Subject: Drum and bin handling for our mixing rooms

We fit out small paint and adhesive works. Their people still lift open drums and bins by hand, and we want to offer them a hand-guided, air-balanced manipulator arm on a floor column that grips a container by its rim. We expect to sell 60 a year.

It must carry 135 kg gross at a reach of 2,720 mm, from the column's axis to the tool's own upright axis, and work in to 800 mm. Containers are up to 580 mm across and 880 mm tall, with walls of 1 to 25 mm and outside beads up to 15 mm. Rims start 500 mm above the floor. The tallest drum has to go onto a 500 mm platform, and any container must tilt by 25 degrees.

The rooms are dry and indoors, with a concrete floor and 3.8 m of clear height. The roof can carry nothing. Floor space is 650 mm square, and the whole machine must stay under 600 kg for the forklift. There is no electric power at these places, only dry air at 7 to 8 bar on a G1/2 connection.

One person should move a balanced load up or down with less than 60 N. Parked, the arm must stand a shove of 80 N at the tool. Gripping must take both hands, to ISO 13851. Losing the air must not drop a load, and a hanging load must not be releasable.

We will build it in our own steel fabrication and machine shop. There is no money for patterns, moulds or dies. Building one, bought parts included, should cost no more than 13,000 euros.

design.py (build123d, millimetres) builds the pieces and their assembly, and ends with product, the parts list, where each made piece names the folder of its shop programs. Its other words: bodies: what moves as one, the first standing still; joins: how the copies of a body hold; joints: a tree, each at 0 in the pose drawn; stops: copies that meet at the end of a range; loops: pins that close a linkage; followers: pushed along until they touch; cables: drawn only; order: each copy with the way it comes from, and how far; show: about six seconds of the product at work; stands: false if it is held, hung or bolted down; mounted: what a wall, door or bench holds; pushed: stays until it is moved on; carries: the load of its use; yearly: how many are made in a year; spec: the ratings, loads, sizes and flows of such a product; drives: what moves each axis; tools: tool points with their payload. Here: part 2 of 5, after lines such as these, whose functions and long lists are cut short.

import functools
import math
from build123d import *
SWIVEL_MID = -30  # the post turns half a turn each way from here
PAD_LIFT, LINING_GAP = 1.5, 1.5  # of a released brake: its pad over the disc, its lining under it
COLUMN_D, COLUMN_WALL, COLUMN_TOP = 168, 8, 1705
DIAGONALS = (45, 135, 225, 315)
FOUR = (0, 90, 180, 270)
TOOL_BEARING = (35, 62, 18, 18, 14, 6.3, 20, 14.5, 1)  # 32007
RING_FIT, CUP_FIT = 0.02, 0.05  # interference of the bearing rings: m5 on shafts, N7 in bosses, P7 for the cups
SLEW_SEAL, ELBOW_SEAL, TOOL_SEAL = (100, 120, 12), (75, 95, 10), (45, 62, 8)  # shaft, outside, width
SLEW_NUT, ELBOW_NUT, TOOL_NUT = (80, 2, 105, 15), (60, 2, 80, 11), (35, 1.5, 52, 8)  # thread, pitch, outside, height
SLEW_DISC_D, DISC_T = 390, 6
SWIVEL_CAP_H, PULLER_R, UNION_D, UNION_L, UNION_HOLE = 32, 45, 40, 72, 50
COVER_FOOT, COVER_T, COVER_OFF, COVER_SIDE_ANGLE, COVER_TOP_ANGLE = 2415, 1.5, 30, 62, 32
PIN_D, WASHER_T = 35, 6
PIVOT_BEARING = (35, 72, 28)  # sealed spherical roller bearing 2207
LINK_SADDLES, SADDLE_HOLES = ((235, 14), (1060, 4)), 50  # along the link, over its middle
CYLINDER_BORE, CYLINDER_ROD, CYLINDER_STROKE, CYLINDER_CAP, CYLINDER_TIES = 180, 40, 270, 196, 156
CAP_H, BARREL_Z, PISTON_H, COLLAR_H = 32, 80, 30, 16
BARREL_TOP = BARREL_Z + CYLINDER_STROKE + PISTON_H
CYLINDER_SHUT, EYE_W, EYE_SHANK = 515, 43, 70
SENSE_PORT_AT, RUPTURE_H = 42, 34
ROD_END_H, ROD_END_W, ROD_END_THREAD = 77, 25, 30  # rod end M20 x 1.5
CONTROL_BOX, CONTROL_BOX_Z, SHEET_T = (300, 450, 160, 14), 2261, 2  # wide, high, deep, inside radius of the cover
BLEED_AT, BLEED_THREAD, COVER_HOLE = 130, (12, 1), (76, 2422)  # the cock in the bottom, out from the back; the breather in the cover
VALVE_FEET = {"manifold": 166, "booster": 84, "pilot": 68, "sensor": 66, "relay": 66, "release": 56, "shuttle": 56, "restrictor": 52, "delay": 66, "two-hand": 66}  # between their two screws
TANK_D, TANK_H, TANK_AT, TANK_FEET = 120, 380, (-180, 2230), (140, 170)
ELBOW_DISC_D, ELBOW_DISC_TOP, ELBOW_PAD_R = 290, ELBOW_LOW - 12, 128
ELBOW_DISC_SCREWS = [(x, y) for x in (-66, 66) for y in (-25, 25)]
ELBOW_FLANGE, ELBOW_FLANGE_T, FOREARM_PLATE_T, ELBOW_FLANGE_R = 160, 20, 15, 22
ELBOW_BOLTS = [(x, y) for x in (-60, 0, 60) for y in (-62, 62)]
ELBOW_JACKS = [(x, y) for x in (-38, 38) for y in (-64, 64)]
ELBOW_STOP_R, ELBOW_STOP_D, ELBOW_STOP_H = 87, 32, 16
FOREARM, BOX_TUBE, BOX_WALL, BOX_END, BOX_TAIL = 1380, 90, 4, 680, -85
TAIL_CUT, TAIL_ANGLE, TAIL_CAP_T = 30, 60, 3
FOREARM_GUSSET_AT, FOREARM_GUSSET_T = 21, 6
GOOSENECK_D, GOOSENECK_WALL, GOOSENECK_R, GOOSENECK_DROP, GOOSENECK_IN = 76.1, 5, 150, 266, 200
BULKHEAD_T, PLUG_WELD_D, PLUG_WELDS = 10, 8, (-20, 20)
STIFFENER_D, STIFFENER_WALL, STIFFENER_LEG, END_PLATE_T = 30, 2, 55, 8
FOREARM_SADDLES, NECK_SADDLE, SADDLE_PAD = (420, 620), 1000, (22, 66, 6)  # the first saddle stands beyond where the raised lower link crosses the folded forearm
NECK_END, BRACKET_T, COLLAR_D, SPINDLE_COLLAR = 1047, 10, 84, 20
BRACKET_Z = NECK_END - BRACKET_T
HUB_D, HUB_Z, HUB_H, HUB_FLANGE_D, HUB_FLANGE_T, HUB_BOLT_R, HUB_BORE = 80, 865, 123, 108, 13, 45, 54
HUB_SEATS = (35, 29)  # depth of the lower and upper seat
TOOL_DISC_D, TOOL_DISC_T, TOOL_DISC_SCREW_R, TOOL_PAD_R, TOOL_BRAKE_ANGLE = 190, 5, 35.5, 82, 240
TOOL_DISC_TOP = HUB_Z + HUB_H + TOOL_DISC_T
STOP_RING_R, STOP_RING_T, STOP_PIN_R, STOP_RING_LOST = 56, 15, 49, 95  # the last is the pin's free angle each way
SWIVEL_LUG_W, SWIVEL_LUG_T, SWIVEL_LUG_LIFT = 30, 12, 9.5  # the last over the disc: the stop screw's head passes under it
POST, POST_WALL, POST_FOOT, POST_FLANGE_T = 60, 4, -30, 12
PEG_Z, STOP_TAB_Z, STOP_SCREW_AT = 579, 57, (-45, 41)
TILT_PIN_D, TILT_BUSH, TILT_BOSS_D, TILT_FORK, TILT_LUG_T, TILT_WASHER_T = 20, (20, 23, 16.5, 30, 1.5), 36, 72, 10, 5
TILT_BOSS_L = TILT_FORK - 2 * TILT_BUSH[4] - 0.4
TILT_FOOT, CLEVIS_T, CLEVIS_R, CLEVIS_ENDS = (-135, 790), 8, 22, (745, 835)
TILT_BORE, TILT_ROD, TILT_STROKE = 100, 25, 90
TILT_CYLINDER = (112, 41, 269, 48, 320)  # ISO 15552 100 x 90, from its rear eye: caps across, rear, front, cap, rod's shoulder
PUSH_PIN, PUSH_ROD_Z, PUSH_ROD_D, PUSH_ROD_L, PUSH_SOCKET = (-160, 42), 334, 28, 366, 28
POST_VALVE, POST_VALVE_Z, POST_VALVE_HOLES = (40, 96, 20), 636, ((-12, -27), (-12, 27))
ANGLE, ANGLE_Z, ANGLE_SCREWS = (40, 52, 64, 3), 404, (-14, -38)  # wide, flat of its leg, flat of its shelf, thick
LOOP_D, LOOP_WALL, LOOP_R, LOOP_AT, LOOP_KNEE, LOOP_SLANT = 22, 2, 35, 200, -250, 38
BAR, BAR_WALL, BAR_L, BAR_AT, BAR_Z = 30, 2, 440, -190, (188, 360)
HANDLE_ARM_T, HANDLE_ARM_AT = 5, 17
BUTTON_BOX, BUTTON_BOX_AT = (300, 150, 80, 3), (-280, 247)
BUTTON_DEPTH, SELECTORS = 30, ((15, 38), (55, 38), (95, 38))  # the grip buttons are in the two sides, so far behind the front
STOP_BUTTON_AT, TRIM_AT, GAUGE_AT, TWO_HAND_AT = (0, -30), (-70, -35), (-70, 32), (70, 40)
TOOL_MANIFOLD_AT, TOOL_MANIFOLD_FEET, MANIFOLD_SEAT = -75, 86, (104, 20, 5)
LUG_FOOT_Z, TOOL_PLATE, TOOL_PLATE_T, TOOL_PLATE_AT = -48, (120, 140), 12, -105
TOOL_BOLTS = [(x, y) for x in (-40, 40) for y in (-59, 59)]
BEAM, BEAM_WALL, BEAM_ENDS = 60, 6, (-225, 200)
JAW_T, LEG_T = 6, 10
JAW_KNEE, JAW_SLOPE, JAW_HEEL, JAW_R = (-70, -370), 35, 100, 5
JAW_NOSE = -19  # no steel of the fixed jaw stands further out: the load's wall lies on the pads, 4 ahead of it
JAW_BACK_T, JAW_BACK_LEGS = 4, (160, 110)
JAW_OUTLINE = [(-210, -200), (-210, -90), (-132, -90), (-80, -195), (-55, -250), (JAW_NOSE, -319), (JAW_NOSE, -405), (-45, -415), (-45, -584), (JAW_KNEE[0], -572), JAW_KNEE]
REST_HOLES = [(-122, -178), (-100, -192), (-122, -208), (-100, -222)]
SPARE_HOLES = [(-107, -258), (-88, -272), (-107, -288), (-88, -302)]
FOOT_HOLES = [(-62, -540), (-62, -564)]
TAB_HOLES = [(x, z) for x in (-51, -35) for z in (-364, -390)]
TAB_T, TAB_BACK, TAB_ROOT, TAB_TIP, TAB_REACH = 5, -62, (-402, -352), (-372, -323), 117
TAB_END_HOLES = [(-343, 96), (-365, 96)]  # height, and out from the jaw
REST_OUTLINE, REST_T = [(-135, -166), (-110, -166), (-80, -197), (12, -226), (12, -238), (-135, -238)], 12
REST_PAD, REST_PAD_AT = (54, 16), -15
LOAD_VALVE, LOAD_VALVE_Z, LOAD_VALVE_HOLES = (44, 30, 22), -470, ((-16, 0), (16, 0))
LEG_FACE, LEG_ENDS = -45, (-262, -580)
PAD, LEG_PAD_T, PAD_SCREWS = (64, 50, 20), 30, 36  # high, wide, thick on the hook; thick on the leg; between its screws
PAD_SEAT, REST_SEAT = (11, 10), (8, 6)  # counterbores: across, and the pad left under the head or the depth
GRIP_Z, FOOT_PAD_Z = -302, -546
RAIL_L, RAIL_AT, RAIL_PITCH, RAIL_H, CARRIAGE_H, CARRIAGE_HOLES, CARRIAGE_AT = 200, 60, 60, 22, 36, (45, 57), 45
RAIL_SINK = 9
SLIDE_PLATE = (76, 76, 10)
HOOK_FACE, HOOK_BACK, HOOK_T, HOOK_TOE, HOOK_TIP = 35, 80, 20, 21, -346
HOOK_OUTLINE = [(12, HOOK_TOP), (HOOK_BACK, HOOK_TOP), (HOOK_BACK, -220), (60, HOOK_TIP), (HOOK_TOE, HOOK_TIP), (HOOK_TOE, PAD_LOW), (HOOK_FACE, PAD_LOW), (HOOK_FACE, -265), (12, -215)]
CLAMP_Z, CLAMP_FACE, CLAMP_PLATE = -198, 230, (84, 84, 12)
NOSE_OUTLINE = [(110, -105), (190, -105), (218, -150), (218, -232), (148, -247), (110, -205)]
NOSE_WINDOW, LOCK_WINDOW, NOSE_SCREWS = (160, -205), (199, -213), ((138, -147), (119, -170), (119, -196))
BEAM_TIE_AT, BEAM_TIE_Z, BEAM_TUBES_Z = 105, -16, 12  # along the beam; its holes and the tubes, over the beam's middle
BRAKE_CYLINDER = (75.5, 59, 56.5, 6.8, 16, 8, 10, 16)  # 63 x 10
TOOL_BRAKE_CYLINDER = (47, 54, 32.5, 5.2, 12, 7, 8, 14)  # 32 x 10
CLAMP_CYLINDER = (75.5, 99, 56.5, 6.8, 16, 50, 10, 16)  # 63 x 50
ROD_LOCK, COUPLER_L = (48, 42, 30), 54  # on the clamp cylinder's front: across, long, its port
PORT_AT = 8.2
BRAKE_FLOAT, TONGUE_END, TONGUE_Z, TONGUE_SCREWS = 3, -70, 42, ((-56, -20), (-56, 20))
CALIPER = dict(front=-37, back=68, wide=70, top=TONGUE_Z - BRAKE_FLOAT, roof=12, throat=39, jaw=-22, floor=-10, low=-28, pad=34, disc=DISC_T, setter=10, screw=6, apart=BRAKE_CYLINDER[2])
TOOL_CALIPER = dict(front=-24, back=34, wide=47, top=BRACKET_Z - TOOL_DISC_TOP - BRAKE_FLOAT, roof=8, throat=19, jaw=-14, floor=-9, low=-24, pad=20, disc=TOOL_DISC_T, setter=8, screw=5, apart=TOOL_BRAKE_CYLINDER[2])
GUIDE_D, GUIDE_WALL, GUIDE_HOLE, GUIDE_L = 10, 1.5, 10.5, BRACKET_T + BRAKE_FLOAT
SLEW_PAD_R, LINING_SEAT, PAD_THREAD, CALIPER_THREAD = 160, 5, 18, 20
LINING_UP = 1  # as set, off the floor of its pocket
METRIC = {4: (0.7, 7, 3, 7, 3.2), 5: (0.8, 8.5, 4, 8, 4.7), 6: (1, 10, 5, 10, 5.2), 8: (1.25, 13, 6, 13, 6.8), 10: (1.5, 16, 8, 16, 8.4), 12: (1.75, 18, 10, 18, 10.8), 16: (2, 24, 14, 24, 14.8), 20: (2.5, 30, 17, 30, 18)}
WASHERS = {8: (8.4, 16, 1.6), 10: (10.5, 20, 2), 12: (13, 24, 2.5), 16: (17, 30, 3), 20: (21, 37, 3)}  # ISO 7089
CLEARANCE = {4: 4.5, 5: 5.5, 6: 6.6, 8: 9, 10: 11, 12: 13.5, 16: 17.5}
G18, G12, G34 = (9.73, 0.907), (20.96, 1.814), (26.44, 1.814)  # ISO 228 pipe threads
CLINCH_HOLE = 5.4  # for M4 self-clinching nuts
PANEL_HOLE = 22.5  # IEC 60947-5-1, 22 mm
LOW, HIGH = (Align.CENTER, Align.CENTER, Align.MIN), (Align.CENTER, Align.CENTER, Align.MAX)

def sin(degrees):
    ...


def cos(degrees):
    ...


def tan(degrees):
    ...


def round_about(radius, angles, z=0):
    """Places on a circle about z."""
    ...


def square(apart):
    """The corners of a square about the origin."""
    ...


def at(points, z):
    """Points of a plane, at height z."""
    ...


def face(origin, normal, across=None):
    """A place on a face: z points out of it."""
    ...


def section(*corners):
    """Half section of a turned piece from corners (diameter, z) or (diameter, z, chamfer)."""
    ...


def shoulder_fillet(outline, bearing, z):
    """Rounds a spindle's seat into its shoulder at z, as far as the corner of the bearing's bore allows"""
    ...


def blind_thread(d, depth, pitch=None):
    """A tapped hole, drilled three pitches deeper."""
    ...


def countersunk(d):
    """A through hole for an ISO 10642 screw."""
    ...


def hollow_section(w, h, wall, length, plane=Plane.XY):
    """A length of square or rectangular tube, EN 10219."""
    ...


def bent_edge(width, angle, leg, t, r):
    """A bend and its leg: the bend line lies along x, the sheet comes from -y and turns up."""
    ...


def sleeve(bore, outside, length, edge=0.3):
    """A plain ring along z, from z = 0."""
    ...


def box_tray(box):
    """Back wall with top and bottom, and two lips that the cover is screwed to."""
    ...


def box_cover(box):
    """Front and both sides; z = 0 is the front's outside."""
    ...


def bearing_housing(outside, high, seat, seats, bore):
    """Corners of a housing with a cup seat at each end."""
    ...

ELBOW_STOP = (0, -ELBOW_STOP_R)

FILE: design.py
def make_elbow_disc():
    """It takes only the brake's torque: the stop pin stands clear through it, and its rim has no stop bolt, which would strike the caliper"""
    with BuildPart() as disc:
        with BuildSketch():
            Circle(ELBOW_DISC_D / 2)
            Circle(50, mode=Mode.SUBTRACT)
        extrude(amount=DISC_T)
        with Locations(*at(ELBOW_DISC_SCREWS, DISC_T)):
            countersunk(8)
        with Locations(ELBOW_STOP):
            Hole(ELBOW_STOP_D / 2 + 1)
    return disc.part


# ---------------------------------------------------------------- forearm

def make_forearm_plate():
    with BuildPart() as plate:
        with BuildSketch():
            RectangleRounded(ELBOW_FLANGE, ELBOW_FLANGE, ELBOW_FLANGE_R)
        extrude(amount=FOREARM_PLATE_T)
        with Locations(*ELBOW_BOLTS):
            Hole(CLEARANCE[12] / 2)
        with Locations(*ELBOW_JACKS):
            Hole(8 / 2)
    return plate.part


TAIL_R = 4
GOOSENECK_START = BOX_END - GOOSENECK_IN
TAIL_KNEE = TAIL_CUT - BOX_TUBE / 2


def make_forearm_tube():
    low = -BOX_TUBE / 2 - 5
    with BuildPart() as tube:
        add(hollow_section(BOX_TUBE, BOX_TUBE, BOX_WALL, BOX_END - BOX_TAIL, Plane.YZ.offset(BOX_TAIL)))
        with BuildSketch(Plane.XZ) as side:
            Polygon((BOX_TAIL, -low), (BOX_TAIL, TAIL_KNEE), (BOX_TAIL + (TAIL_KNEE - low) * tan(TAIL_ANGLE), low), (BOX_END + 5, low), (BOX_END + 5, -low), align=None)
            fillet(side.vertices().group_by(Axis.X)[0].sort_by(Axis.Y)[0], TAIL_R)
        extrude(amount=BOX_TUBE, both=True, mode=Mode.INTERSECT)
        with Locations(*[face((x, -BOX_TUBE / 2, s * SADDLE_HOLES / 2), (0, -1, 0)) for x in FOREARM_SADDLES for s in (-1, 1)]):
            Hole(4 / 2, BOX_WALL + 1)
        with Locations(*[face((GOOSENECK_START - BULKHEAD_T / 2, y, s * BOX_TUBE / 2), (0, 0, s)) for y in PLUG_WELDS for s in (-1, 1)]):
            Hole(PLUG_WELD_D / 2, BOX_WALL + 1)  # filled by the bulkhead's plug welds
    return tube.part


TAIL_BEND_Z = TAIL_KNEE + TAIL_R * tan(TAIL_ANGLE / 2)


def make_tail_cap():
    wide = BOX_TUBE - 6
    with BuildPart() as cap:
        Box(wide, BOX_TUBE / 2 - 3 - TAIL_BEND_Z, TAIL_CAP_T, align=(Align.CENTER, Align.MAX, Align.MIN))
        add(bent_edge(wide, TAIL_ANGLE, 52, TAIL_CAP_T, TAIL_R))
    return cap.part


def make_forearm_gusset():
    with BuildPart() as gusset:
        with BuildSketch():
            Polygon((0, 0), (0, -70), (4, -70), (32, -4), (32, 0), align=None)
        extrude(amount=FOREARM_GUSSET_T)
    return gusset.part


def make_forearm_end_plate():
    """The stiffener is welded to its tab."""
    with BuildPart() as plate:
        with BuildSketch():
            RectangleRounded(BOX_TUBE + 2, BOX_TUBE + 2, 10)
            with Locations((0, -(GOOSENECK_D + STIFFENER_D) / 2)):
                Circle(STIFFENER_D / 2 + 4)
            Circle(GOOSENECK_D / 2 + 0.2, mode=Mode.SUBTRACT)
        extrude(amount=END_PLATE_T)
    return plate.part


def make_forearm_bulkhead():
    """Holds the gooseneck's tail in the forearm, so that the weld at the end plate takes shear and little bending"""
    side = BOX_TUBE - 2 * BOX_WALL  # dressed to slide into its tube
    with BuildPart() as plate:
        with BuildSketch():
            RectangleRounded(side, side, BOX_WALL + 1)
            Circle(20, mode=Mode.SUBTRACT)
        extrude(amount=BULKHEAD_T)
    return plate.part


def quarter_bend(d, wall, start, radius, leg):
    """A tube that runs out along x from start and turns down about the gooseneck's centre of bend."""
    x, z = FOREARM - GOOSENECK_R, radius - GOOSENECK_R
    with BuildPart() as tube:
        with BuildLine(Plane.XZ):
            Line((start, z), (x, z))
            RadiusArc((x, z), (x + radius, -GOOSENECK_R), radius)
            Line((x + radius, -GOOSENECK_R), (x + radius, -GOOSENECK_R - leg))
        with BuildSketch(Plane((start, 0, z), z_dir=(1, 0, 0))):
            Circle(d / 2)
            Circle(d / 2 - wall, mode=Mode.SUBTRACT)
        sweep()
    return tube.part


STIFFENER_R, STIFFENER_START = GOOSENECK_R - (GOOSENECK_D + STIFFENER_D) / 2, BOX_END + END_PLATE_T


def make_gooseneck():
    return quarter_bend(GOOSENECK_D, GOOSENECK_WALL, GOOSENECK_START, GOOSENECK_R, GOOSENECK_DROP - GOOSENECK_R)


def make_stiffener():
    return quarter_bend(STIFFENER_D, STIFFENER_WALL, STIFFENER_START, STIFFENER_R, STIFFENER_LEG)


def tapped_seat(size, holes):
    """A small plate to weld on a tube, with M4 holes."""
    with BuildPart() as seat:
        with BuildSketch():
            RectangleRounded(*size[:2], 3)
        extrude(amount=size[2])
        with Locations(*holes):
            Hole(4 / 2)
    return seat.part


def make_saddle_pad():
    """Carries the conduit's last saddle on the gooseneck"""
    return tapped_seat(SADDLE_PAD, [(0, s * SADDLE_HOLES / 2) for s in (-1, 1)])


# ---------------------------------------------------------------- tool swivel and post

NECK_SPIGOT = GOOSENECK_D - 2 * GOOSENECK_WALL - 0.6


def make_brake_bracket():
    with BuildPart() as bracket:
        with BuildSketch():
            Circle(46)
            with Locations((TOOL_PAD_R - 27, 0)):
                RectangleRounded(110, TOOL_CALIPER["wide"] + 11, 6)
            Circle(NECK_SPIGOT / 2 + 0.2, mode=Mode.SUBTRACT)
        extrude(amount=BRACKET_T)
        with Locations((TOOL_PAD_R, 0)):
            Hole(TOOL_CALIPER["pad"] / 2 + 1)
            with Locations(*square(TOOL_CALIPER["apart"])):
                Hole(GUIDE_HOLE / 2)
    return bracket.part


HUB_CUPS = (HUB_Z + HUB_SEATS[0], HUB_Z + HUB_H - HUB_SEATS[1])
TOOL_NUT_Z = HUB_CUPS[0] - TOOL_BEARING[2]


def make_tool_spindle():
    """From the underside of the brake bracket"""
    d, shoulder, relief = TOOL_BEARING[0], HUB_CUPS[1] + TOOL_BEARING[2] - BRACKET_Z, TOOL_NUT_Z + 1 - BRACKET_Z
    low, top, keeper = relief - TOOL_NUT[3] - 4, BRACKET_T + 10, TOOL_DISC_TOP + STOP_RING_T + 1.5 - BRACKET_Z
    with BuildPart() as spindle:
        with BuildSketch(Plane.XZ) as outline:
            Polygon(*section((0, low), (d, low, 1.2), (d, relief), (d - 2.4, relief), (d - 2.4, relief + 3), (d + RING_FIT, relief + 3, 0.5), (d + RING_FIT, shoulder),
                             (TOOL_SEAL[0], shoulder, 1.5), (TOOL_SEAL[0], keeper), (56, keeper), (56, -SPINDLE_COLLAR), (COLLAR_D, -SPINDLE_COLLAR, 1), (COLLAR_D, 0), (NECK_SPIGOT, 0), (NECK_SPIGOT, top, 1), (0, top)), align=None)
            shoulder_fillet(outline, TOOL_BEARING, shoulder)
        revolve(axis=Axis.Z)
    return spindle.part


def make_tool_hub():
    with BuildPart() as hub:
        with BuildSketch(Plane.XZ):  # seats for two 32007 cups and the seal
            Polygon(*section((HUB_FLANGE_D, 0, 0.5), (HUB_FLANGE_D, HUB_FLANGE_T, 0.5), (HUB_D, HUB_FLANGE_T), *bearing_housing(HUB_D, HUB_H, TOOL_BEARING[1] - CUP_FIT, HUB_SEATS, HUB_BORE)), align=None)
        revolve(axis=Axis.Z)
        with Locations(*round_about(HUB_BOLT_R, FOUR)):
            Hole(8 / 2, HUB_FLANGE_T + 1)
        with Locations(*round_about(TOOL_DISC_SCREW_R, DIAGONALS, HUB_H)):
            blind_thread(5, 9)
    return hub.part


STOP_PIN = round_about(STOP_PIN_R, [TOOL_BRAKE_ANGLE - SWIVEL_MID])[0][:2]


def make_tool_disc():
    with BuildPart() as disc:
        with BuildSketch():
            Circle(TOOL_DISC_D / 2)
            Circle(24, mode=Mode.SUBTRACT)
        extrude(amount=TOOL_DISC_T)
        with Locations(*round_about(TOOL_DISC_SCREW_R, DIAGONALS, TOOL_DISC_T)):
            countersunk(5)
        with Locations(STOP_PIN):
            Hole(CLEARANCE[8] / 2)
    return disc.part


def make_stop_ring():
    """Lies loose on the disc, whose stop screw pushes its sector round until that meets the lug. So the post makes one whole turn and can't wind up the conduit"""
    a = STOP_RING_LOST
    apex = SWIVEL_LUG_W / 2 / sin(a)
    flank = [(apex + 100 * cos(a), 100 * sin(a)), (-100, 100)]
    with BuildPart() as ring:
        with BuildSketch():
            Circle(STOP_RING_R)
            Polygon((apex, 0), *flank, *[(x, -y) for x, y in flank[::-1]], align=None, mode=Mode.SUBTRACT)
            Circle(STOP_PIN_R - 8)
            Circle(TOOL_SEAL[0] / 2 + 0.3, mode=Mode.SUBTRACT)
        extrude(amount=STOP_RING_T)
    return ring.part


def make_swivel_stop_lug():
    """Welded under the brake bracket and to the spindle's collar, so that the stop's blow passes the floating caliper by"""
    with BuildPart() as lug:
        with BuildSketch():
            Rectangle(SWIVEL_LUG_W, BRACKET_Z - TOOL_DISC_TOP - SWIVEL_LUG_LIFT, align=(Align.CENTER, Align.MAX))
        extrude(amount=SWIVEL_LUG_T)
    return lug.part


def make_post_flange():
    with BuildPart() as flange:
        Cylinder(HUB_FLANGE_D / 2, POST_FLANGE_T, align=LOW)
        with Locations(*round_about(HUB_BOLT_R, FOUR)):
            Hole(CLEARANCE[8] / 2)
    return flange.part


POST_TOP = HUB_Z - POST_FLANGE_T


def make_post():
    with BuildPart() as post:
        add(hollow_section(POST, POST, POST_WALL, POST_TOP - POST_FOOT, Plane.XY.offset(POST_FOOT)))
        with Locations(face((0, 0, 0), (0, 1, 0))):
            Hole(TILT_BOSS_D / 2 + 0.1)
        with Locations(face((POST / 2, 0, PEG_Z), (1, 0, 0))):
            Hole(CLEARANCE[10] / 2, POST_WALL + 1)
        with Locations(*[face((POST / 2, 0, ANGLE_Z + z), (1, 0, 0)) for z in ANGLE_SCREWS]):
            Hole(5 / 2, POST_WALL + 1)
        with Locations(*[face((-POST / 2, y, POST_VALVE_Z - z), (-1, 0, 0)) for y, z in POST_VALVE_HOLES]):
            Hole(4 / 2, POST_WALL + 1)
    return post.part


def make_post_angle():
    wide, leg, shelf, t = ANGLE
    with BuildPart() as angle:
        Box(wide, leg, t, align=(Align.CENTER, Align.MAX, Align.MIN))
        add(bent_edge(wide, 90, shelf, t, t))
        with Locations(*[(0, y) for y in ANGLE_SCREWS]):
            Hole(CLEARANCE[5] / 2)
    return angle.part


def make_tilt_boss():
    """Takes two flanged bushes 20 x 23"""
    return sleeve(TILT_BUSH[1], TILT_BOSS_D, TILT_BOSS_L, 0.5)


TILT_STOPS = [(STOP_SCREW_AT[0], s * STOP_SCREW_AT[1]) for s in (-1, 1)]


def make_stop_tab():
    """Has a stop screw over each of the gripper's lugs."""
    with BuildPart() as tab:
        with BuildSketch():
            with Locations((-POST / 2, 0)):
                RectangleRounded(28, 2 * STOP_SCREW_AT[1] + 24, 5, align=(Align.MAX, Align.CENTER))
        extrude(amount=LEG_T)
        with Locations(*TILT_STOPS):
            Hole(8 / 2)
    return tab.part


def make_clevis_lug():
    """Lap-welded to a side of the post; the tilt cylinder hangs between the two."""
    (x, z), (low, high), r = TILT_FOOT, CLEVIS_ENDS, CLEVIS_R
    with BuildPart() as lug:
        with BuildSketch():
            with BuildLine():
                Polyline((x, z + r), (-40, high), (15, high), (15, low), (-40, low), (-70, z - r), (x, z - r))
                ThreePointArc((x, z - r), (x - r, z), (x, z + r))
            make_face()
        extrude(amount=CLEVIS_T)
        with Locations(TILT_FOOT):
            Hole(TILT_PIN_D / 2)
    return lug.part


def make_push_rod():
    """M20 x 1.5 on the cylinder's rod and in the rod end."""
    step = PUSH_ROD_L - 50
    with BuildPart() as rod:
        with BuildSketch(Plane.XZ):
            Polygon(*section((0, 0), (PUSH_ROD_D, 0, 1), (PUSH_ROD_D, step, 1), (20, step), (20, PUSH_ROD_L, 1.2), (0, PUSH_ROD_L)), align=None)
        revolve(axis=Axis.Z)
        with Locations(face((0, 0, 0), (0, 0, -1))):
            blind_thread(20, PUSH_SOCKET, 1.5)
    return rod.part


def make_push_spacer():
    """Centres the push rod's eye between the lugs"""
    return sleeve(TILT_PIN_D + 0.2, 26, (TILT_FORK - ROD_END_W) / 2)


# ---------------------------------------------------------------- handle

LOOP_START = BAR_AT - BAR / 2
LOOP_NOSE = LOOP_KNEE - (BAR_Z[1] - BAR_Z[0]) / tan(LOOP_SLANT)


def make_handle_loop():
    with BuildPart() as loop:
        with BuildLine(Plane.XZ):
            FilletPolyline((LOOP_START, BAR_Z[1]), (LOOP_KNEE, BAR_Z[1]), (LOOP_NOSE, BAR_Z[0]), (LOOP_START, BAR_Z[0]), radius=LOOP_R)
        with BuildSketch(Plane((LOOP_START, 0, BAR_Z[1]), z_dir=(-1, 0, 0))):
            Circle(LOOP_D / 2)
            Circle(LOOP_D / 2 - LOOP_WALL, mode=Mode.SUBTRACT)
        sweep()
    return loop.part


def make_handle_bar():
    with BuildPart() as bar:
        add(hollow_section(BAR, BAR, BAR_WALL, BAR_L, Plane.YZ.offset(-BAR_L / 2)))
        with Locations(*[face((s * LOOP_AT, BAR / 2, 0), (0, 1, 0)) for s in (-1, 1)]):
            Hole(5 / 2, BAR_WALL + 1)  # vents the loops
    return bar.part


def make_manifold_seat():
    """Gives the tool manifold's screws their thread on the upper bar"""
    return tapped_seat(MANIFOLD_SEAT, [(s * TOOL_MANIFOLD_FEET / 2, 0) for s in (-1, 1)])


def make_handle_arm():
    """From the post to both bars and under the button box"""
    under = [(BUTTON_BOX_AT[0] + s * cos(LOOP_SLANT), BUTTON_BOX_AT[1] + s * sin(LOOP_SLANT)) for s in (76, -66)]
    top, low = BAR_Z[1] - BAR / 2, BAR_Z[0] + BAR / 2
    with BuildPart() as arm:
        with BuildSketch():
            Polygon((-POST / 2, top), (LOOP_START - 6, top), *under, (under[1][0] + 4, low), (BAR_AT + BAR, low), (-POST / 2, top - 70), align=None)
            with Locations((BAR_AT + BAR, (top + low) / 2)):
                Circle(32, mode=Mode.SUBTRACT)
        extrude(amount=HANDLE_ARM_T)
    return arm.part


BUTTON_INLET = (TOOL_MANIFOLD_AT, -45)
TWO_HAND_SCREWS = [(TWO_HAND_AT[0] + s * VALVE_FEET["two-hand"] / 2, TWO_HAND_AT[1]) for s in (-1, 1)]
BUTTON_FACES = [face((s * BUTTON_BOX[0] / 2, 0, BUTTON_DEPTH), (s, 0, 0), (0, 0, 1)) for s in (-1, 1)]


def make_button_box():
    with BuildPart() as tray:
        add(box_tray(BUTTON_BOX))
        with Locations(BUTTON_INLET):
            Hole(20 / 2, SHEET_T + 1)  # for the signal tubes' grommet
        with Locations(*TWO_HAND_SCREWS):
            Hole(CLEARANCE[4] / 2, SHEET_T + 1)
    return tray.part


def make_button_lid():
    """The grip buttons face away from each other, 300 apart, each under the thumb of a hand on its loop: ISO 13851."""
    with BuildPart() as lid:
        add(box_cover(BUTTON_BOX))
        with Locations(*BUTTON_FACES, *SELECTORS, STOP_BUTTON_AT, TRIM_AT):
            Hole(PANEL_HOLE / 2, SHEET_T + 1)
        with Locations(GAUGE_AT):
            Hole(10 / 2, SHEET_T + 1)  # G1/8 stem
    return lid.part


# ---------------------------------------------------------------- gripper

TILT_LUG_TOP = 40


def make_tilt_lug():
    r, back, front = 28, TOOL_PLATE_AT - TOOL_PLATE[0] / 2 + 8, TOOL_PLATE_AT + TOOL_PLATE[0] / 2 - 8
    eye = [(PUSH_PIN[0] + 24 * cos(a), PUSH_PIN[1] + 24 * sin(a)) for a in (85, 140, 200)]
    with BuildPart() as lug:
        with BuildSketch():
            with BuildLine():
                Polyline((0, r), (-34, TILT_LUG_TOP), (-56, TILT_LUG_TOP), (-76, 54), eye[0])
                ThreePointArc(*eye)
                Polyline(eye[2], (back, -36), (back, LUG_FOOT_Z), (front, LUG_FOOT_Z), (r * sin(20), -r * cos(20)))
                ThreePointArc((r * sin(20), -r * cos(20)), (r, 0), (0, r))
            make_face()
        extrude(amount=TILT_LUG_T)
        with Locations((0, 0), PUSH_PIN):
            Hole(TILT_PIN_D / 2)
    return lug.part


def tool_plate(hole):
    with BuildPart() as plate:
        with BuildSketch():
            RectangleRounded(*TOOL_PLATE, 8)
        extrude(amount=TOOL_PLATE_T)
        with Locations(*TOOL_BOLTS):
            Hole(hole / 2)
    return plate.part


def make_lug_foot():
    return tool_plate(CLEARANCE[10])


def make_beam_plate():
    return tool_plate(10)


RAIL_HOLES = [RAIL_AT + RAIL_PITCH * (k - 1.5) for k in range(4)]


def make_beam():
    with BuildPart() as beam:
        add(hollow_section(BEAM, BEAM, BEAM_WALL, BEAM_ENDS[1] - BEAM_ENDS[0], Plane.YZ.offset(BEAM_ENDS[0])))
        with Locations(*[face((x, 0, -BEAM / 2), (0, 0, -1)) for x in RAIL_HOLES]):
            Hole(6 / 2, BEAM_WALL + 1)
        with Locations(face((BEAM_TIE_AT, 0, BEAM_TIE_Z), (0, 1, 0))):
            Hole(5.5 / 2)  # the tie goes through here, clear of the carriage
    return beam.part


def make_beam_cap():
    with BuildPart() as cap:
        with BuildSketch():
            RectangleRounded(BEAM - 4, BEAM - 4, 8)
        extrude(amount=TAIL_CAP_T)
    return cap.part


def make_jaw_plate():
    with BuildPart() as plate:
        with BuildSketch() as outline:
            Polygon(*JAW_OUTLINE, (JAW_KNEE[0] - JAW_HEEL, JAW_KNEE[1] + JAW_HEEL * tan(JAW_SLOPE)), align=None)
            fillet(outline.vertices(), JAW_R)
        extrude(amount=JAW_T)
        with Locations(*REST_HOLES, *SPARE_HOLES, *FOOT_HOLES):
            Hole(CLEARANCE[5] / 2)
        with Locations(*TAB_HOLES):
            Hole(6 / 2)
    return plate.part


def make_jaw_back():
    """Closes the fixed jaw to a box, under its heel and behind its leg."""
    with BuildPart() as back:
        Box(BEAM, JAW_BACK_LEGS[0], JAW_BACK_T, align=(Align.CENTER, Align.MAX, Align.MIN))
        add(bent_edge(BEAM, 90 - JAW_SLOPE, JAW_BACK_LEGS[1], JAW_BACK_T, JAW_R))
    return back.part


def make_leg_plate():
    with BuildPart() as plate:
        with Locations((sum(LEG_ENDS) / 2, 0)):
            Box(LEG_ENDS[0] - LEG_ENDS[1], BEAM, LEG_T, align=LOW)
        with Locations(*[(z + s * PAD_SCREWS / 2, 0) for z in (GRIP_Z, FOOT_PAD_Z) for s in (-1, 1)]):
            Hole(6 / 2)
        with Locations(*[(LOAD_VALVE_Z + z, y) for z, y in LOAD_VALVE_HOLES]):
            Hole(4 / 2)
    return plate.part


def jaw_pad(t):
    with BuildPart() as pad:
        Box(*PAD[:2], t, align=LOW)
        with Locations(*[(s * PAD_SCREWS / 2, 0, t) for s in (-1, 1)]):
            CounterBoreHole(CLEARANCE[6] / 2, PAD_SEAT[0] / 2, t - PAD_SEAT[1])
    return pad.part


def make_leg_pad():
    """The load's bead hangs on the upper one, and its wall leans on the lower."""
    return jaw_pad(LEG_PAD_T)


def make_hook_pad():
    return jaw_pad(PAD[2])

def make_guide_tab():
    """Screwed to the jaw's side, with a wing that stands out sideways behind the load's wall."""
    r, (low, high) = TAB_T, TAB_ROOT
    bend, root = JAW_NOSE - TAB_T - r, TAB_T + r + 16
    with BuildPart() as tab:
        with Locations((bend, (low + high) / 2)):
            Box(bend - TAB_BACK, high - low, TAB_T, align=(Align.MAX, Align.CENTER, Align.MIN))
            add(bent_edge(high - low, 90, root - TAB_T - r, TAB_T, r), rotation=(0, 0, -90))
        with BuildSketch(Plane.YZ.offset(JAW_NOSE - TAB_T)) as wing:
            Polygon((low, root), (high, root), (TAB_TIP[1], TAB_REACH), (TAB_TIP[0], TAB_REACH), align=None)
            fillet(wing.vertices().group_by(Axis.Y)[-1], 6)
        extrude(amount=TAB_T)
        with Locations(*TAB_HOLES, *[face((JAW_NOSE, *p), (1, 0, 0)) for p in TAB_END_HOLES]):
            Hole(CLEARANCE[6] / 2, TAB_T + 1)
    return tab.part


REST_LOW = REST_OUTLINE[-1][1]
REST_SCREWS = (-16, 16)


def make_rest_arm():
    with BuildPart() as arm:
        with BuildSketch():
            Polygon(*REST_OUTLINE, align=None)
        extrude(amount=REST_T)
        with Locations(*REST_HOLES):
            Hole(5 / 2)
        with Locations(*[face((REST_PAD_AT + x, REST_LOW, REST_T / 2), (0, -1, 0)) for x in REST_SCREWS]):
            blind_thread(4, 8)
    return arm.part


def make_rest_pad():
    with BuildPart() as pad:
        Box(REST_PAD[0], REST_T, REST_PAD[1], align=LOW)
        with Locations(*[(x, 0, REST_PAD[1]) for x in REST_SCREWS]):
            CounterBoreHole(CLEARANCE[4] / 2, REST_SEAT[0] / 2, REST_SEAT[1])
    return pad.part


def make_nose_plate():
    with BuildPart() as plate:
        with BuildSketch():
            Polygon(*NOSE_OUTLINE, align=None)
            with Locations(NOSE_WINDOW):
                Circle(16, mode=Mode.SUBTRACT)
            with Locations(LOCK_WINDOW):  # reaches the rod lock's hand release
                Circle(10, mode=Mode.SUBTRACT)
        extrude(amount=JAW_T)
        with Locations(*NOSE_SCREWS):  # for a guard or a sensor; its screws are left in them
            Hole(6 / 2)
    return plate.part


def make_clamp_plate():
    with BuildPart() as plate:
        with BuildSketch():
            RectangleRounded(*CLAMP_PLATE[:2], 6)
            Circle(ROD_LOCK[0] / 2 + 0.5, mode=Mode.SUBTRACT)
        extrude(amount=CLAMP_PLATE[2])
        with Locations(*square(CLAMP_CYLINDER[2])):
            Hole(6 / 2)
    return plate.part


def make_slide_plate():
    with BuildPart() as plate:
        with BuildSketch():
            RectangleRounded(*SLIDE_PLATE[:2], 4)
        extrude(amount=SLIDE_PLATE[2])
        with GridLocations(*CARRIAGE_HOLES, 2, 2):
            Hole(CLEARANCE[8] / 2)
    return plate.part


def make_hook():
    """Reaches inside the load's rim and presses it on the upper leg pad; its own pad stands on its toe."""
    with BuildPart() as hook:
        with BuildSketch():
            Polygon(*HOOK_OUTLINE, align=None)
        extrude(amount=HOOK_T)
        with Locations(face((HOOK_BACK, CLAMP_Z, HOOK_T / 2), (1, 0, 0))):
            blind_thread(10, 19)
        with Locations(*[face((HOOK_FACE, GRIP_Z + s * PAD_SCREWS / 2, HOOK_T / 2), (-1, 0, 0)) for s in (-1, 1)]):
            blind_thread(6, 12)
    return hook.part


# ---------------------------------------------------------------- brakes

def caliper(c):
    """A C that straddles the disc: the moving pad is guided in its roof, the lining lies on a locked set screw in its jaw.
    It floats: once the pad is on the disc, the cylinder lifts it until the lining is too, and its weight lets it down again."""
    with BuildPart() as body:
        with BuildSketch(Plane.XZ) as side:
            Polygon((c["front"], c["roof"]), (c["throat"], c["roof"]), (c["throat"], c["floor"]), (c["jaw"], c["floor"]), (c["jaw"], c["low"]), (c["back"], c["low"]), (c["back"], c["top"]), (c["front"], c["top"]), align=None)
            fillet(side.vertices().filter_by_position(Axis.X, c["throat"] - 1, c["throat"] + 1), (c["roof"] - c["floor"]) / 2 - 2)
            chamfer(side.vertices().group_by(Axis.X)[-1], 6)
        extrude(amount=c["wide"] / 2, both=True)
        with Locations((0, 0, c["top"])):
            Hole(c["pad"] / 2, c["top"] - c["floor"] + LINING_SEAT)
            Hole(c["setter"] / 2)
            with Locations(*square(c["apart"])):
                blind_thread(c["screw"], CALIPER_THREAD)
    return body.part


def make_caliper():
    return caliper(CALIPER)


def make_caliper_carrier():
    """Takes the brake's torque; the four guide sleeves slide in it"""
    with BuildPart() as carrier:
        with BuildSketch():
            RectangleRounded(80, 80, 6)
            RectangleRounded(-TONGUE_END, CALIPER["wide"], 3, align=(Align.MAX, Align.CENTER))
            Circle(CALIPER["pad"] / 2 + 1, mode=Mode.SUBTRACT)
        extrude(amount=BRACKET_T)
        with Locations(*square(CALIPER["apart"])):
            Hole(GUIDE_HOLE / 2)
        with Locations(*TONGUE_SCREWS):
            Hole(CLEARANCE[12] / 2)
    return carrier.part


def make_guide_sleeve():
    """Clamped between a caliper and its cylinder, and longer than the plate it slides in is thick"""
    return sleeve(GUIDE_D - 2 * GUIDE_WALL, GUIDE_D, GUIDE_L, 0)


def make_tool_caliper():
    return caliper(TOOL_CALIPER)


def pad_length(c, cylinder):
    return c["top"] + GUIDE_L - cylinder[5] - PAD_LIFT


def moving_pad(c, cylinder):
    """On a stud in the brake cylinder's rod; z = 0 is its rubbing face"""
    with BuildPart() as pad:
        Cylinder(c["pad"] / 2 - 0.1, pad_length(c, cylinder), align=LOW)
        chamfer(pad.edges().filter_by(GeomType.CIRCLE), 0.5)
        with Locations((0, 0, pad_length(c, cylinder))):
            blind_thread(cylinder[6], PAD_THREAD)
    return pad.part


def lining(c):
    """Lies in the caliper's jaw; its screw sets the gap under the disc's lowest place"""
    with BuildPart() as pad:
        Cylinder(c["pad"] / 2 - 0.05, LINING_SEAT - LINING_UP - c["floor"] - c["disc"] - LINING_GAP, align=LOW)
        chamfer(pad.edges().filter_by(GeomType.CIRCLE), 0.5)
    return pad.part


def make_brake_pad():
    return moving_pad(CALIPER, BRAKE_CYLINDER)


def make_tool_brake_pad():
    return moving_pad(TOOL_CALIPER, TOOL_BRAKE_CYLINDER)


def make_brake_lining():
    return lining(CALIPER)


def make_tool_brake_lining():
    return lining(TOOL_CALIPER)


# ---------------------------------------------------------------- bought: fasteners

def hexagon(flats, high, z=0):
    with BuildPart() as prism:
        with BuildSketch(Plane.XY.offset(z)):
            RegularPolygon(flats / 2, 6, major_radius=False)
        extrude(amount=high)
    return prism.part


@functools.cache
def make_cap_screw(d, length):
    _, head, key, _, _ = METRIC[d]
    with BuildPart() as screw:
        with BuildSketch(Plane.XZ):
            Polygon(*section((0, -length), (d, -length, 0.5), (d, 0), (head, 0), (head, d, 0.08 * d), (0, d)), align=None)
        revolve(axis=Axis.Z)
        add(hexagon(key, d, 0.45 * d), mode=Mode.SUBTRACT)
    return screw.part


@functools.cache
def make_countersunk_screw(d, length):
    with BuildPart() as screw:
        with BuildSketch(Plane.XZ):
            Polygon(*section((0, -length), (d, -length, 0.1 * d), (d, -0.62 * d), (2.24 * d, 0), (0, 0)), align=None)
        revolve(axis=Axis.Z)
        add(hexagon(METRIC[d][2] - 1, d, -0.44 * d), mode=Mode.SUBTRACT)
    return screw.part


@functools.cache
def make_button_screw(d, length):
    with BuildPart() as screw:
        with BuildSketch(Plane.XZ):
            with BuildLine():
                Polyline((0.38 * d, 0.55 * d), (0, 0.55 * d), (0, -length), (d / 2, -length), (d / 2, 0), (0.95 * d, 0), (0.95 * d, 0.08 * d))
                RadiusArc((0.95 * d, 0.08 * d), (0.38 * d, 0.55 * d), -d)
            make_face()
        revolve(axis=Axis.Z)
        add(hexagon(0.6 * d, d, 0.22 * d), mode=Mode.SUBTRACT)
    return screw.part


@functools.cache
def make_set_screw(d, length):
    with BuildPart() as screw:
        add(make_stud(d, length))
        add(hexagon(d / 2, d, -0.39 * length), mode=Mode.SUBTRACT)
    return screw.part


@functools.cache
def make_clinch_nut():
    with BuildPart() as nut:
        Cylinder(7.9 / 2, 2, align=LOW)
        Cylinder(CLINCH_HOLE / 2, 0.9, align=HIGH)
        Hole(4 / 2)
    return nut.part


@functools.cache
def make_stud(d, length):
    with BuildPart() as stud:
        Cylinder(d / 2, length, align=HIGH)
        chamfer(stud.edges().filter_by(GeomType.CIRCLE), 0.6)
    return stud.part


def hexagon_nut(d, flats, high):
    with BuildPart() as nut:
        with BuildSketch(Plane.XZ):
            Polygon(*section((d, 0), (flats, 0), (1.16 * flats, 0.06 * flats), (1.16 * flats, high - 0.06 * flats), (flats, high), (d, high)), align=None)
        revolve(axis=Axis.Z)
        add(hexagon(flats, high), mode=Mode.INTERSECT)
    return nut.part


@functools.cache
def make_nut(d, thin=False):
    return hexagon_nut(d, METRIC[d][3], d / 2 if thin else METRIC[d][4])


@functools.cache
def make_washer(d):
    return sleeve(*WASHERS[d], 0)


def make_standoff():
    with BuildPart() as standoff:
        add(hexagon(8, COVER_OFF))
        Cylinder(5 / 2, 8, align=HIGH)
        with Locations((0, 0, COVER_OFF)):
            Hole(5 / 2, 10)
    return standoff.part


# ---------------------------------------------------------------- bought: bearings and seals

def roller_cone(bearing):
    """Half angle of a roller, its distance from the apex, and the height of that apex."""
    bore, outside, wide, cone, _, roller, _, lean, _ = bearing
    far = (bore + outside) / 4 / sin(lean)
    return math.degrees(math.atan(roller / 2 / far)), far, wide - 0.53 * cone - far * cos(lean)


def make_taper_cup(bearing):
    _, outside, _, _, cup, _, _, lean, _ = bearing
    half, _, apex = roller_cone(bearing)
    race = [2 * (0.04 + (z - apex) * tan(lean + half)) for z in (0, cup)]
    with BuildPart() as ring:
        with BuildSketch(Plane.XZ):
            Polygon(*section((race[0], 0), (outside, 0, 1), (outside, cup), (race[1], cup)), align=None)
        revolve(axis=Axis.Z)
    return ring.part


def make_taper_cone(bearing):
    bore, _, wide, cone, _, roller, count, lean, corner = bearing
    half, far, apex = roller_cone(bearing)
    long, low, high = 0.62 * cone, wide - 0.87 * cone, wide - 0.19 * cone
    race = [2 * (0.1 + (z - apex) * tan(lean - half)) for z in (low, high)]
    with BuildPart() as ring:
        with BuildSketch(Plane.XZ):
            Polygon(*section((bore, wide - cone), (race[0] + 0.24 * roller, wide - cone), (race[0] + 0.24 * roller, low), (race[0], low), (race[1], high), (race[1] + 0.7 * roller, high), (race[1] + 0.7 * roller, wide), (bore, wide, corner)), align=None)
        revolve(axis=Axis.Z)
        with Locations(*[Rot(0, 0, 360 * k / count) * Pos(0, 0, apex) * Rot(0, lean, 0) * Pos(0, 0, far) for k in range(count)]):
            Cone((far - long / 2) * tan(half), (far + long / 2) * tan(half), long)
    return ring.part


ROLLER_D, ROLLER_CIRCLE, ROLLER_ROWS, ROLLERS = 9, 53.5, (4, 15), 14


def make_pivot_bearing_inner():
    bore, _, wide = PIVOT_BEARING
    race = ROLLER_CIRCLE - ROLLER_D - 0.03
    tracks = [corner for z in ROLLER_ROWS for corner in ((47, z - 0.02), (race, z - 0.02), (race, z + ROLLER_D + 0.02), (47, z + ROLLER_D + 0.02))]
    with BuildPart() as ring:
        with BuildSketch(Plane.XZ):
            Polygon(*section((bore, 0, 0.5), (47, 0, 0.5), *tracks, (47, wide, 0.5), (bore, wide, 0.5)), align=None)
        revolve(axis=Axis.Z)
    return ring.part


def make_pivot_bearing_outer():
    """With its rollers and both seals."""
    outside, wide = PIVOT_BEARING[1:]
    with BuildPart() as ring:
        with BuildSketch(Plane.XZ):
            Polygon(*section((47.1, 1), (62, 1), (62, 0), (outside, 0, 0.5), (outside, wide, 0.5), (62, wide), (62, wide - 1), (47.1, wide - 1), (47.1, wide - 2), (61, wide - 2), (61, 2), (47.1, 2)), align=None)
        revolve(axis=Axis.Z)
        with Locations(*[p for z in ROLLER_ROWS for p in round_about(ROLLER_CIRCLE / 2, [360 * (k + 0.5) / ROLLERS for k in range(ROLLERS)], z)]):
            Cylinder(ROLLER_D / 2, ROLLER_D, align=LOW)
    return ring.part


def make_lip_seal(seal):
    """DIN 3760 A; z = 0 is the air side."""
    r, room, w = seal[0] / 2, (seal[1] - seal[0]) / 2, seal[2]
    case = [(0.93, 0), (1, 0.1), (1, 0.9), (0.93, 1), (0.76, 1), (0.72, 0.28)]
    lip = [(0.3, 0.28), (0.25, 0.42), (0.36, 0.8), (0.3, 0.95), (0.23, 0.95), (0, 0.72), (0.205, 0.28), (0.22, 0)]
    with BuildPart() as ring:
        with BuildSketch(Plane.XZ):
            Polygon(*[(r + a * room, b * w) for a, b in case], *[(r + a * w, b * w) for a, b in lip], align=None)
        revolve(axis=Axis.Z)
    return ring.part


def make_bearing_nut(nut):
    """DIN 981 sizes, with a locking insert."""
    d, _, outside, high = nut
    with BuildPart() as ring:
        with BuildSketch(Plane.XZ):
            Polygon(*section((d, 0), (outside - 10, 0), (outside, 3), (outside, high), (d, high)), align=None)
        revolve(axis=Axis.Z)
        with PolarLocations(outside / 2, 4):
            Box(5, 7, 2 * high, mode=Mode.SUBTRACT)
    return ring.part


def make_union_rotor():
    """z = 0 is the spindle's end."""
    with BuildPart() as rotor:
        Cylinder(G12[0] / 2, 14, align=LOW)
        add(hexagon(27, 10, -10))
        Cylinder(20 / 2, 40, align=HIGH)
        Hole(12 / 2)
    return rotor.part


def make_union_housing():
    with BuildPart() as housing:
        with BuildSketch(Plane.XZ):
            Polygon(*section((G12[0], -UNION_L), (UNION_D, -UNION_L, 2), (UNION_D, -12, 1), (20.04, -12), (20.04, -40.1), (12, -40.1), (12, 14 - UNION_L), (G12[0], 14 - UNION_L)), align=None)
        revolve(axis=Axis.Z)
    return housing.part


def make_flanged_bush():
    bore, outside, long, flange, t = TILT_BUSH
    with BuildPart() as bush:
        with BuildSketch(Plane.XZ):
            Polygon(*section((bore + 0.04, t - long), (outside, t - long, 0.4), (outside, 0), (flange, 0), (flange, t), (bore + 0.04, t, 0.4)), align=None)
        revolve(axis=Axis.Z)
    return bush.part


def make_rod_end(ball, head, wide, neck, flats, reach, thread, depth):
    """Its bore runs along y and its shank points to -z."""
    with BuildPart() as body:
        Cylinder(head / 2, wide, rotation=(90, 0, 0))
        with Locations((0, 0, -reach)):
            Cylinder(neck / 2, reach - (ball + head) / 4, align=LOW)
            add(hexagon(flats, 10))
            Cylinder(thread / 2, depth, align=LOW, mode=Mode.SUBTRACT)
        Sphere(ball / 2 + 0.03, mode=Mode.SUBTRACT)
    return body.part


def make_rod_end_ball(ball, wide, bore):
    with BuildPart() as part:
        with BuildSketch(Plane.XY):
            Circle(ball / 2)
            with Locations((bore / 2, 0)):
                Rectangle(ball, wide, align=(Align.MIN, Align.CENTER), mode=Mode.INTERSECT)
        revolve(axis=Axis.Y)
    return part.part


def rail_section(length, play):
    w, n, h = 11.5 + play, 8.4 + play, RAIL_H
    with BuildPart() as bar:
        with BuildSketch(Plane.YZ):
            Polygon((0, -play), (w, -play), (w, h * 0.45), (n, h * 0.58), (n, h * 0.68), (w, h * 0.8), (w, h * 0.95 + play), (w - h * 0.05, h + play), (0, h + play), align=None)
            mirror(about=Plane.YZ)
        extrude(amount=length / 2, both=True)
    return bar.part


def make_rail():
    with BuildPart() as rail:
        add(rail_section(RAIL_L, 0))
        with Locations(*[(x - RAIL_AT, 0, RAIL_H) for x in RAIL_HOLES]):
            CounterBoreHole(7 / 2, 11 / 2, RAIL_SINK)
    return rail.part


def make_carriage():
    with BuildPart() as carriage:
        with Locations((0, 0, CARRIAGE_H)):
            Box(78.6, 47, CARRIAGE_H - 5.5, align=HIGH)
            Box(78.6, 70, 14, align=HIGH)
        with Locations((0, 0, 5.5)):
            Box(104.6, 46, 29, align=LOW)
        add(rail_section(110, 0.15), mode=Mode.SUBTRACT)
        with Locations((0, 0, CARRIAGE_H)):
            with GridLocations(*CARRIAGE_HOLES, 2, 2):
                Hole(8 / 2, 14)
    return carriage.part


# ---------------------------------------------------------------- bought: cylinders

CYLINDER_PORTS = (BARREL_Z - CAP_H / 2, BARREL_TOP + CAP_H / 2)


def cylinder_cap(z):
    with BuildPart() as cap:
        with BuildSketch(Plane.XY.offset(z - CAP_H / 2)):
            RectangleRounded(CYLINDER_CAP, CYLINDER_CAP, 16)
        extrude(amount=CAP_H)
        with Locations(*at(square(CYLINDER_TIES), z)):
            Hole(16 / 2 if z < BARREL_Z else 17 / 2)
        with Locations(face((0, -CYLINDER_CAP / 2, z), (0, -1, 0))):
            Hole(G34[0] / 2, 16)
            Hole(14 / 2, 48)
        with Locations((0, 42 - CYLINDER_CAP / 2, z)):  # the port's way into the barrel
            Cylinder(6, CAP_H / 2, align=LOW if z < BARREL_Z else HIGH, mode=Mode.SUBTRACT)
    return cap.part


def make_cylinder_rear_cap():
    with BuildPart() as cap:
        add(cylinder_cap(CYLINDER_PORTS[0]))
        with BuildSketch(Plane.XZ):
            Circle(31)
            Polygon((-31, 0), (31, 0), (45, BARREL_Z - CAP_H), (-45, BARREL_Z - CAP_H), align=None)
            Circle(PIN_D / 2 + 0.02, mode=Mode.SUBTRACT)
        extrude(amount=EYE_W / 2, both=True)
    return cap.part


def make_cylinder_front_cap():
    with BuildPart() as cap:
        add(cylinder_cap(CYLINDER_PORTS[1]))
        with Locations((0, 0, BARREL_TOP + CAP_H)):
            Cylinder(65 / 2, COLLAR_H, align=LOW)
            Hole(CYLINDER_ROD / 2 + 0.05)
        with Locations(face((SENSE_PORT_AT, -CYLINDER_CAP / 2, CYLINDER_PORTS[1]), (0, -1, 0))):  # gauge port
            Hole(G18[0] / 2, 8)
            Hole(2 / 2, 44)
        with Locations((SENSE_PORT_AT, 42 - CYLINDER_CAP / 2, CYLINDER_PORTS[1])):
            Cylinder(2, CAP_H / 2, align=HIGH, mode=Mode.SUBTRACT)
    return cap.part


def make_cylinder_barrel():
    with BuildPart() as barrel:
        with Locations((0, 0, BARREL_Z)):
            add(sleeve(CYLINDER_BORE, CYLINDER_BORE + 8, BARREL_TOP - BARREL_Z, 0))
    return barrel.part


def make_cylinder_tie_rod():
    low, top = BARREL_Z - CAP_H, BARREL_TOP + CAP_H
    with BuildPart() as tie:
        with Locations((0, 0, low)):
            Cylinder(16 / 2, top - low + 22, align=LOW)
        add(hexagon(24, 14, top))
    return tie.part


EYE_NUT_H, ROD_THREAD, EYE_THREAD = 14, 50, 38


def make_cylinder_rod():
    """With its piston, drawn right in."""
    piston, shoulder = CYLINDER_BORE - 0.2, CYLINDER_SHUT - EYE_SHANK - EYE_NUT_H
    grooves = [(d, BARREL_Z + z) for z0 in (4, 19) for d, z in ((piston, z0), (piston - 2, z0 + 1), (piston - 2, z0 + 6), (piston, z0 + 7))]
    with BuildPart() as rod:
        with BuildSketch(Plane.XZ):
            Polygon(*section((0, BARREL_Z), (piston, BARREL_Z), *grooves, (piston, BARREL_Z + PISTON_H), (CYLINDER_ROD, BARREL_Z + PISTON_H), (CYLINDER_ROD, shoulder), (36, shoulder), (36, shoulder + ROD_THREAD, 1.5), (0, shoulder + ROD_THREAD)), align=None)
        revolve(axis=Axis.Z)
    return rod.part


TILT_PORTS = (TILT_CYLINDER[1] + TILT_CYLINDER[3] / 2, TILT_CYLINDER[2] - TILT_CYLINDER[3] / 2)


def make_tilt_cylinder():
    """With its bushed rear eye, ISO 15552 MP4."""
    across, rear, front, cap, _ = TILT_CYLINDER
    with BuildPart() as body:
        with BuildSketch(Plane.XY.offset(rear), Plane.XY.offset(front - cap)):
            RectangleRounded(across, across, 11)
        extrude(amount=cap)
        with BuildSketch(Plane.XY.offset(rear + cap)):
            RectangleRounded(across - 4, across - 4, 14)
            Circle(TILT_BORE / 2, mode=Mode.SUBTRACT)
        extrude(amount=front - rear - 2 * cap)
        with BuildSketch(Plane.XY.offset(rear)):
            RectangleRounded(across - 2, across - 2, 11)
        extrude(amount=-14)
        with BuildSketch(Plane.XZ):
            Circle(20)
            Rectangle(40, rear - 14, align=(Align.CENTER, Align.MIN))
            Circle(TILT_PIN_D / 2 + 0.02, mode=Mode.SUBTRACT)
        extrude(amount=POST / 2 - 0.2, both=True)
        with Locations((0, 0, front)):
            Cylinder(55 / 2, 38, align=LOW)
            Hole(TILT_ROD / 2 + 0.1, cap + 1)
        with Locations(*[face((0, across / 2, z), (0, 1, 0)) for z in TILT_PORTS]):
            Hole(G12[0] / 2, 14)
    return body.part


def make_tilt_rod():
    _, rear, front, cap, shoulder = TILT_CYLINDER
    low, high, piston = rear + cap, front - cap - TILT_STROKE, TILT_BORE - 0.2
    with BuildPart() as rod:
        with BuildSketch(Plane.XZ):
            Polygon(*section((0, low), (piston, low), (piston, high), (TILT_ROD, high), (TILT_ROD, shoulder), (20, shoulder), (20, shoulder + 40, 1), (0, shoulder + 40)), align=None)
        revolve(axis=Axis.Z)
    return rod.part


def make_compact_cylinder(size):
    """ISO 21287; its rear face lies on z = 0 and its ports face -y."""
    across, long, apart, hole, rod = size[:5]
    cap = 2 * PORT_AT
    with BuildPart() as body:
        for z, side, high in ((0, across, cap), (cap, across - 1, long - 2 * cap), (long - cap, across, cap)):
            with BuildSketch(Plane.XY.offset(z)):
                RectangleRounded(side, side, 0.1 * across)
            extrude(amount=high)
        with Locations((across / 2, 0, cap), (-across / 2, 0, cap), (0, across / 2, cap)):
            Box(5.2, 5.2, long - 2 * cap, align=LOW, mode=Mode.SUBTRACT)
        with Locations(*square(apart)):
            Hole(hole / 2)
        with Locations(*[face((0, -across / 2, z), (0, -1, 0)) for z in (PORT_AT, long - PORT_AT)]):
            Hole(G18[0] / 2, 7.5)
        with Locations((0, 0, long)):
            Hole(rod / 2 + 0.1, long - cap)
    return body.part


def make_clamp_cylinder():
    """Its rod lock is set by a spring and freed by air. It lets the rod run out, and holds it against being pushed back"""
    long, rod = CLAMP_CYLINDER[1], CLAMP_CYLINDER[4]
    with BuildPart() as body:
        add(make_compact_cylinder(CLAMP_CYLINDER))
        with Locations((0, 0, long)):
            add(sleeve(rod + 0.2, ROD_LOCK[0], ROD_LOCK[1], 0))
        with Locations(face((0, -ROD_LOCK[0] / 2, long + ROD_LOCK[2]), (0, -1, 0))):
            Hole(G18[0] / 2, 7.5)
    return body.part


def make_coupler():
    """Lets the hook's rail lie 1 mm and 4 degrees off the clamp cylinder's axis"""
    with BuildPart() as coupler:
        with BuildSketch(Plane.XZ):
            Polygon(*section((0, -14), (10, -14, 0.6), (10, 8), (28, 8, 1), (28, COUPLER_L - 10, 2), (0, COUPLER_L - 10)), align=None)
        revolve(axis=Axis.Z)
        add(hexagon(17, COUPLER_L))
        with Locations((0, 0, COUPLER_L)):
            Hole(10 / 2, 18)
    return coupler.part


def make_compact_rod(size):
    _, long, _, _, rod, shoulder, thread, depth = size
    with BuildPart() as part:
        with Locations((0, 0, long + shoulder)):
            Cylinder(rod / 2, long + shoulder - 2 * PORT_AT, align=HIGH)
            Hole(thread / 2, depth)
    return part.part


# ---------------------------------------------------------------- bought: air equipment

def fitting_size(thread, tube):
    """Flats, thread length, body diameter, height of an elbow's axis, and reach of the mouth."""
    return round(max(thread[0] + 3, tube + 7)), round(0.5 * thread[0] + 1), tube + 6, tube + 8, tube + 15


@functools.cache
def make_fitting(thread, tube):
    flats, long, body, _, reach = fitting_size(thread, tube)
    with BuildPart() as fitting:
        Cylinder(thread[0] / 2, long, align=HIGH)
        add(hexagon(flats, 8))
        Cylinder(body / 2, reach, align=LOW)
        Hole(0.35 * tube)
        with Locations((0, 0, reach)):
            Hole(tube / 2 + 0.1, reach - 6)
    return fitting.part


@functools.cache
def make_elbow_fitting(thread, tube):
    """The tube goes in from +x."""
    flats, long, body, high, reach = fitting_size(thread, tube)
    with BuildPart() as fitting:
        Cylinder(thread[0] / 2, long, align=HIGH)
        add(hexagon(flats, 4))
        Cylinder(body / 2 + 0.5, high + body / 2 + 1, align=LOW)
        chamfer(fitting.edges().filter_by(GeomType.CIRCLE).sort_by(Axis.Z)[-1], 2)
        with Locations(face((0, 0, high), (1, 0, 0))):
            Cylinder(body / 2, reach, align=LOW)
            Cylinder(0.3 * tube, reach, align=LOW, mode=Mode.SUBTRACT)
        with Locations(face((reach, 0, high), (1, 0, 0))):
            Hole(tube / 2 + 0.1, 12)
        Hole(0.35 * tube, high + 0.35 * tube)
    return fitting.part


def pilot_top(tube):
    """Height of the pilot socket's mouth on a piloted elbow."""
    return 1.5 * tube + 26


@functools.cache
def make_piloted_elbow(thread, tube):
    """An elbow with a check or blocking valve in it, opened by air at the 4 mm socket on top."""
    with BuildPart() as fitting:
        add(make_elbow_fitting(thread, tube))
        with Locations((0, 0, pilot_top(tube))):
            Cylinder(5, 15, align=HIGH)
            Hole(2.1, 10)
    return fitting.part


def make_rupture_valve():
    with BuildPart() as valve:
        Cylinder(G34[0] / 2, 14, align=HIGH)
        add(hexagon(32, RUPTURE_H))
        Hole(12 / 2)
        with Locations((0, 0, RUPTURE_H)):
            Hole(G34[0] / 2, 15)
    return valve.part


def make_bleed_cock():
    """Through a 2 mm wall, with a 4 mm push-in socket inside."""
    with BuildPart() as cock:
        Cylinder(BLEED_THREAD[0] / 2, 14, align=HIGH)
        add(hexagon(17, 12))
        Cylinder(4, 28, align=LOW)
        with Locations((0, 0, 26)):
            Box(26, 6, 7, align=LOW)
        with Locations(face((0, 0, -14), (0, 0, -1))):
            Hole(2.1, 20)
        with Locations(face((0, 0, 5), (0, 1, 0))):
            Hole(1)
    return cock.part


def make_silencer_elbow():
    with BuildPart() as elbow:
        Cylinder(G34[0] / 2, 14, align=HIGH)
        Cylinder(15, 42, align=LOW)
        fillet(elbow.edges().filter_by(GeomType.CIRCLE).sort_by(Axis.Z)[-1], 8)
        with Locations(face((0, 0, 24), (1, 0, 0))):
            Cylinder(14, 48, align=LOW)
            Cylinder(7, 48, align=LOW, mode=Mode.SUBTRACT)
        with Locations(face((48, 0, 24), (1, 0, 0))):
            Hole(G12[0] / 2, 14)
        Hole(8, 32)
    return elbow.part


def make_silencer():
    ribs = [(d, 14 + 10 * k + z) for k in range(7) for d, z in ((34, 0), (34, 5), (28, 5), (28, 10))]
    with BuildPart() as silencer:
        with BuildSketch(Plane.XZ):
            Polygon(*section((14, -11), (G12[0], -11), (G12[0], 0), (34, 0, 3), *ribs, (34, 84), (34, 90, 2), (0, 90), (0, 80), (14, 80)), align=None)
        revolve(axis=Axis.Z)
    return silencer.part


def make_inlet_valve():
    """Lockable shut-off valve: G3/4 into the column's wall with a push-in socket inside, G1/2 female outside."""
    with BuildPart() as valve:
        Cylinder(G34[0] / 2, COLUMN_WALL + 4, align=HIGH)
        Cylinder(22 / 2, 28, align=HIGH)
        add(hexagon(30, 56))
        with Locations(face((0, 0, 26), (0, 1, 0))):
            Cylinder(7, 30, align=LOW)
        with Locations((0, 32, 46)):
            Box(16, 6, 64)
        Hole(12 / 2)
        with Locations((0, 0, 56)):
            Hole(G12[0] / 2, 14)
        with Locations((0, 0, -28)):
            Hole(16.2 / 2, 18)
    return valve.part


def make_grease_nipple():
    with BuildPart() as nipple:
        with BuildSketch(Plane.XZ):
            Polygon(*section((0, -5.5), (6, -5.5, 0.6), (6, 3), (4.9, 4.4), (4.9, 5.8), (6.5, 6.8), (6.5, 7.9), (3.2, 10.5), (0, 10.5)), align=None)
        revolve(axis=Axis.Z)
        add(hexagon(7, 3))
    return nipple.part


TANK_OFF, TANK_INLET_Z, RELIEF_Z = TANK_D / 2 + 10, -30, 110
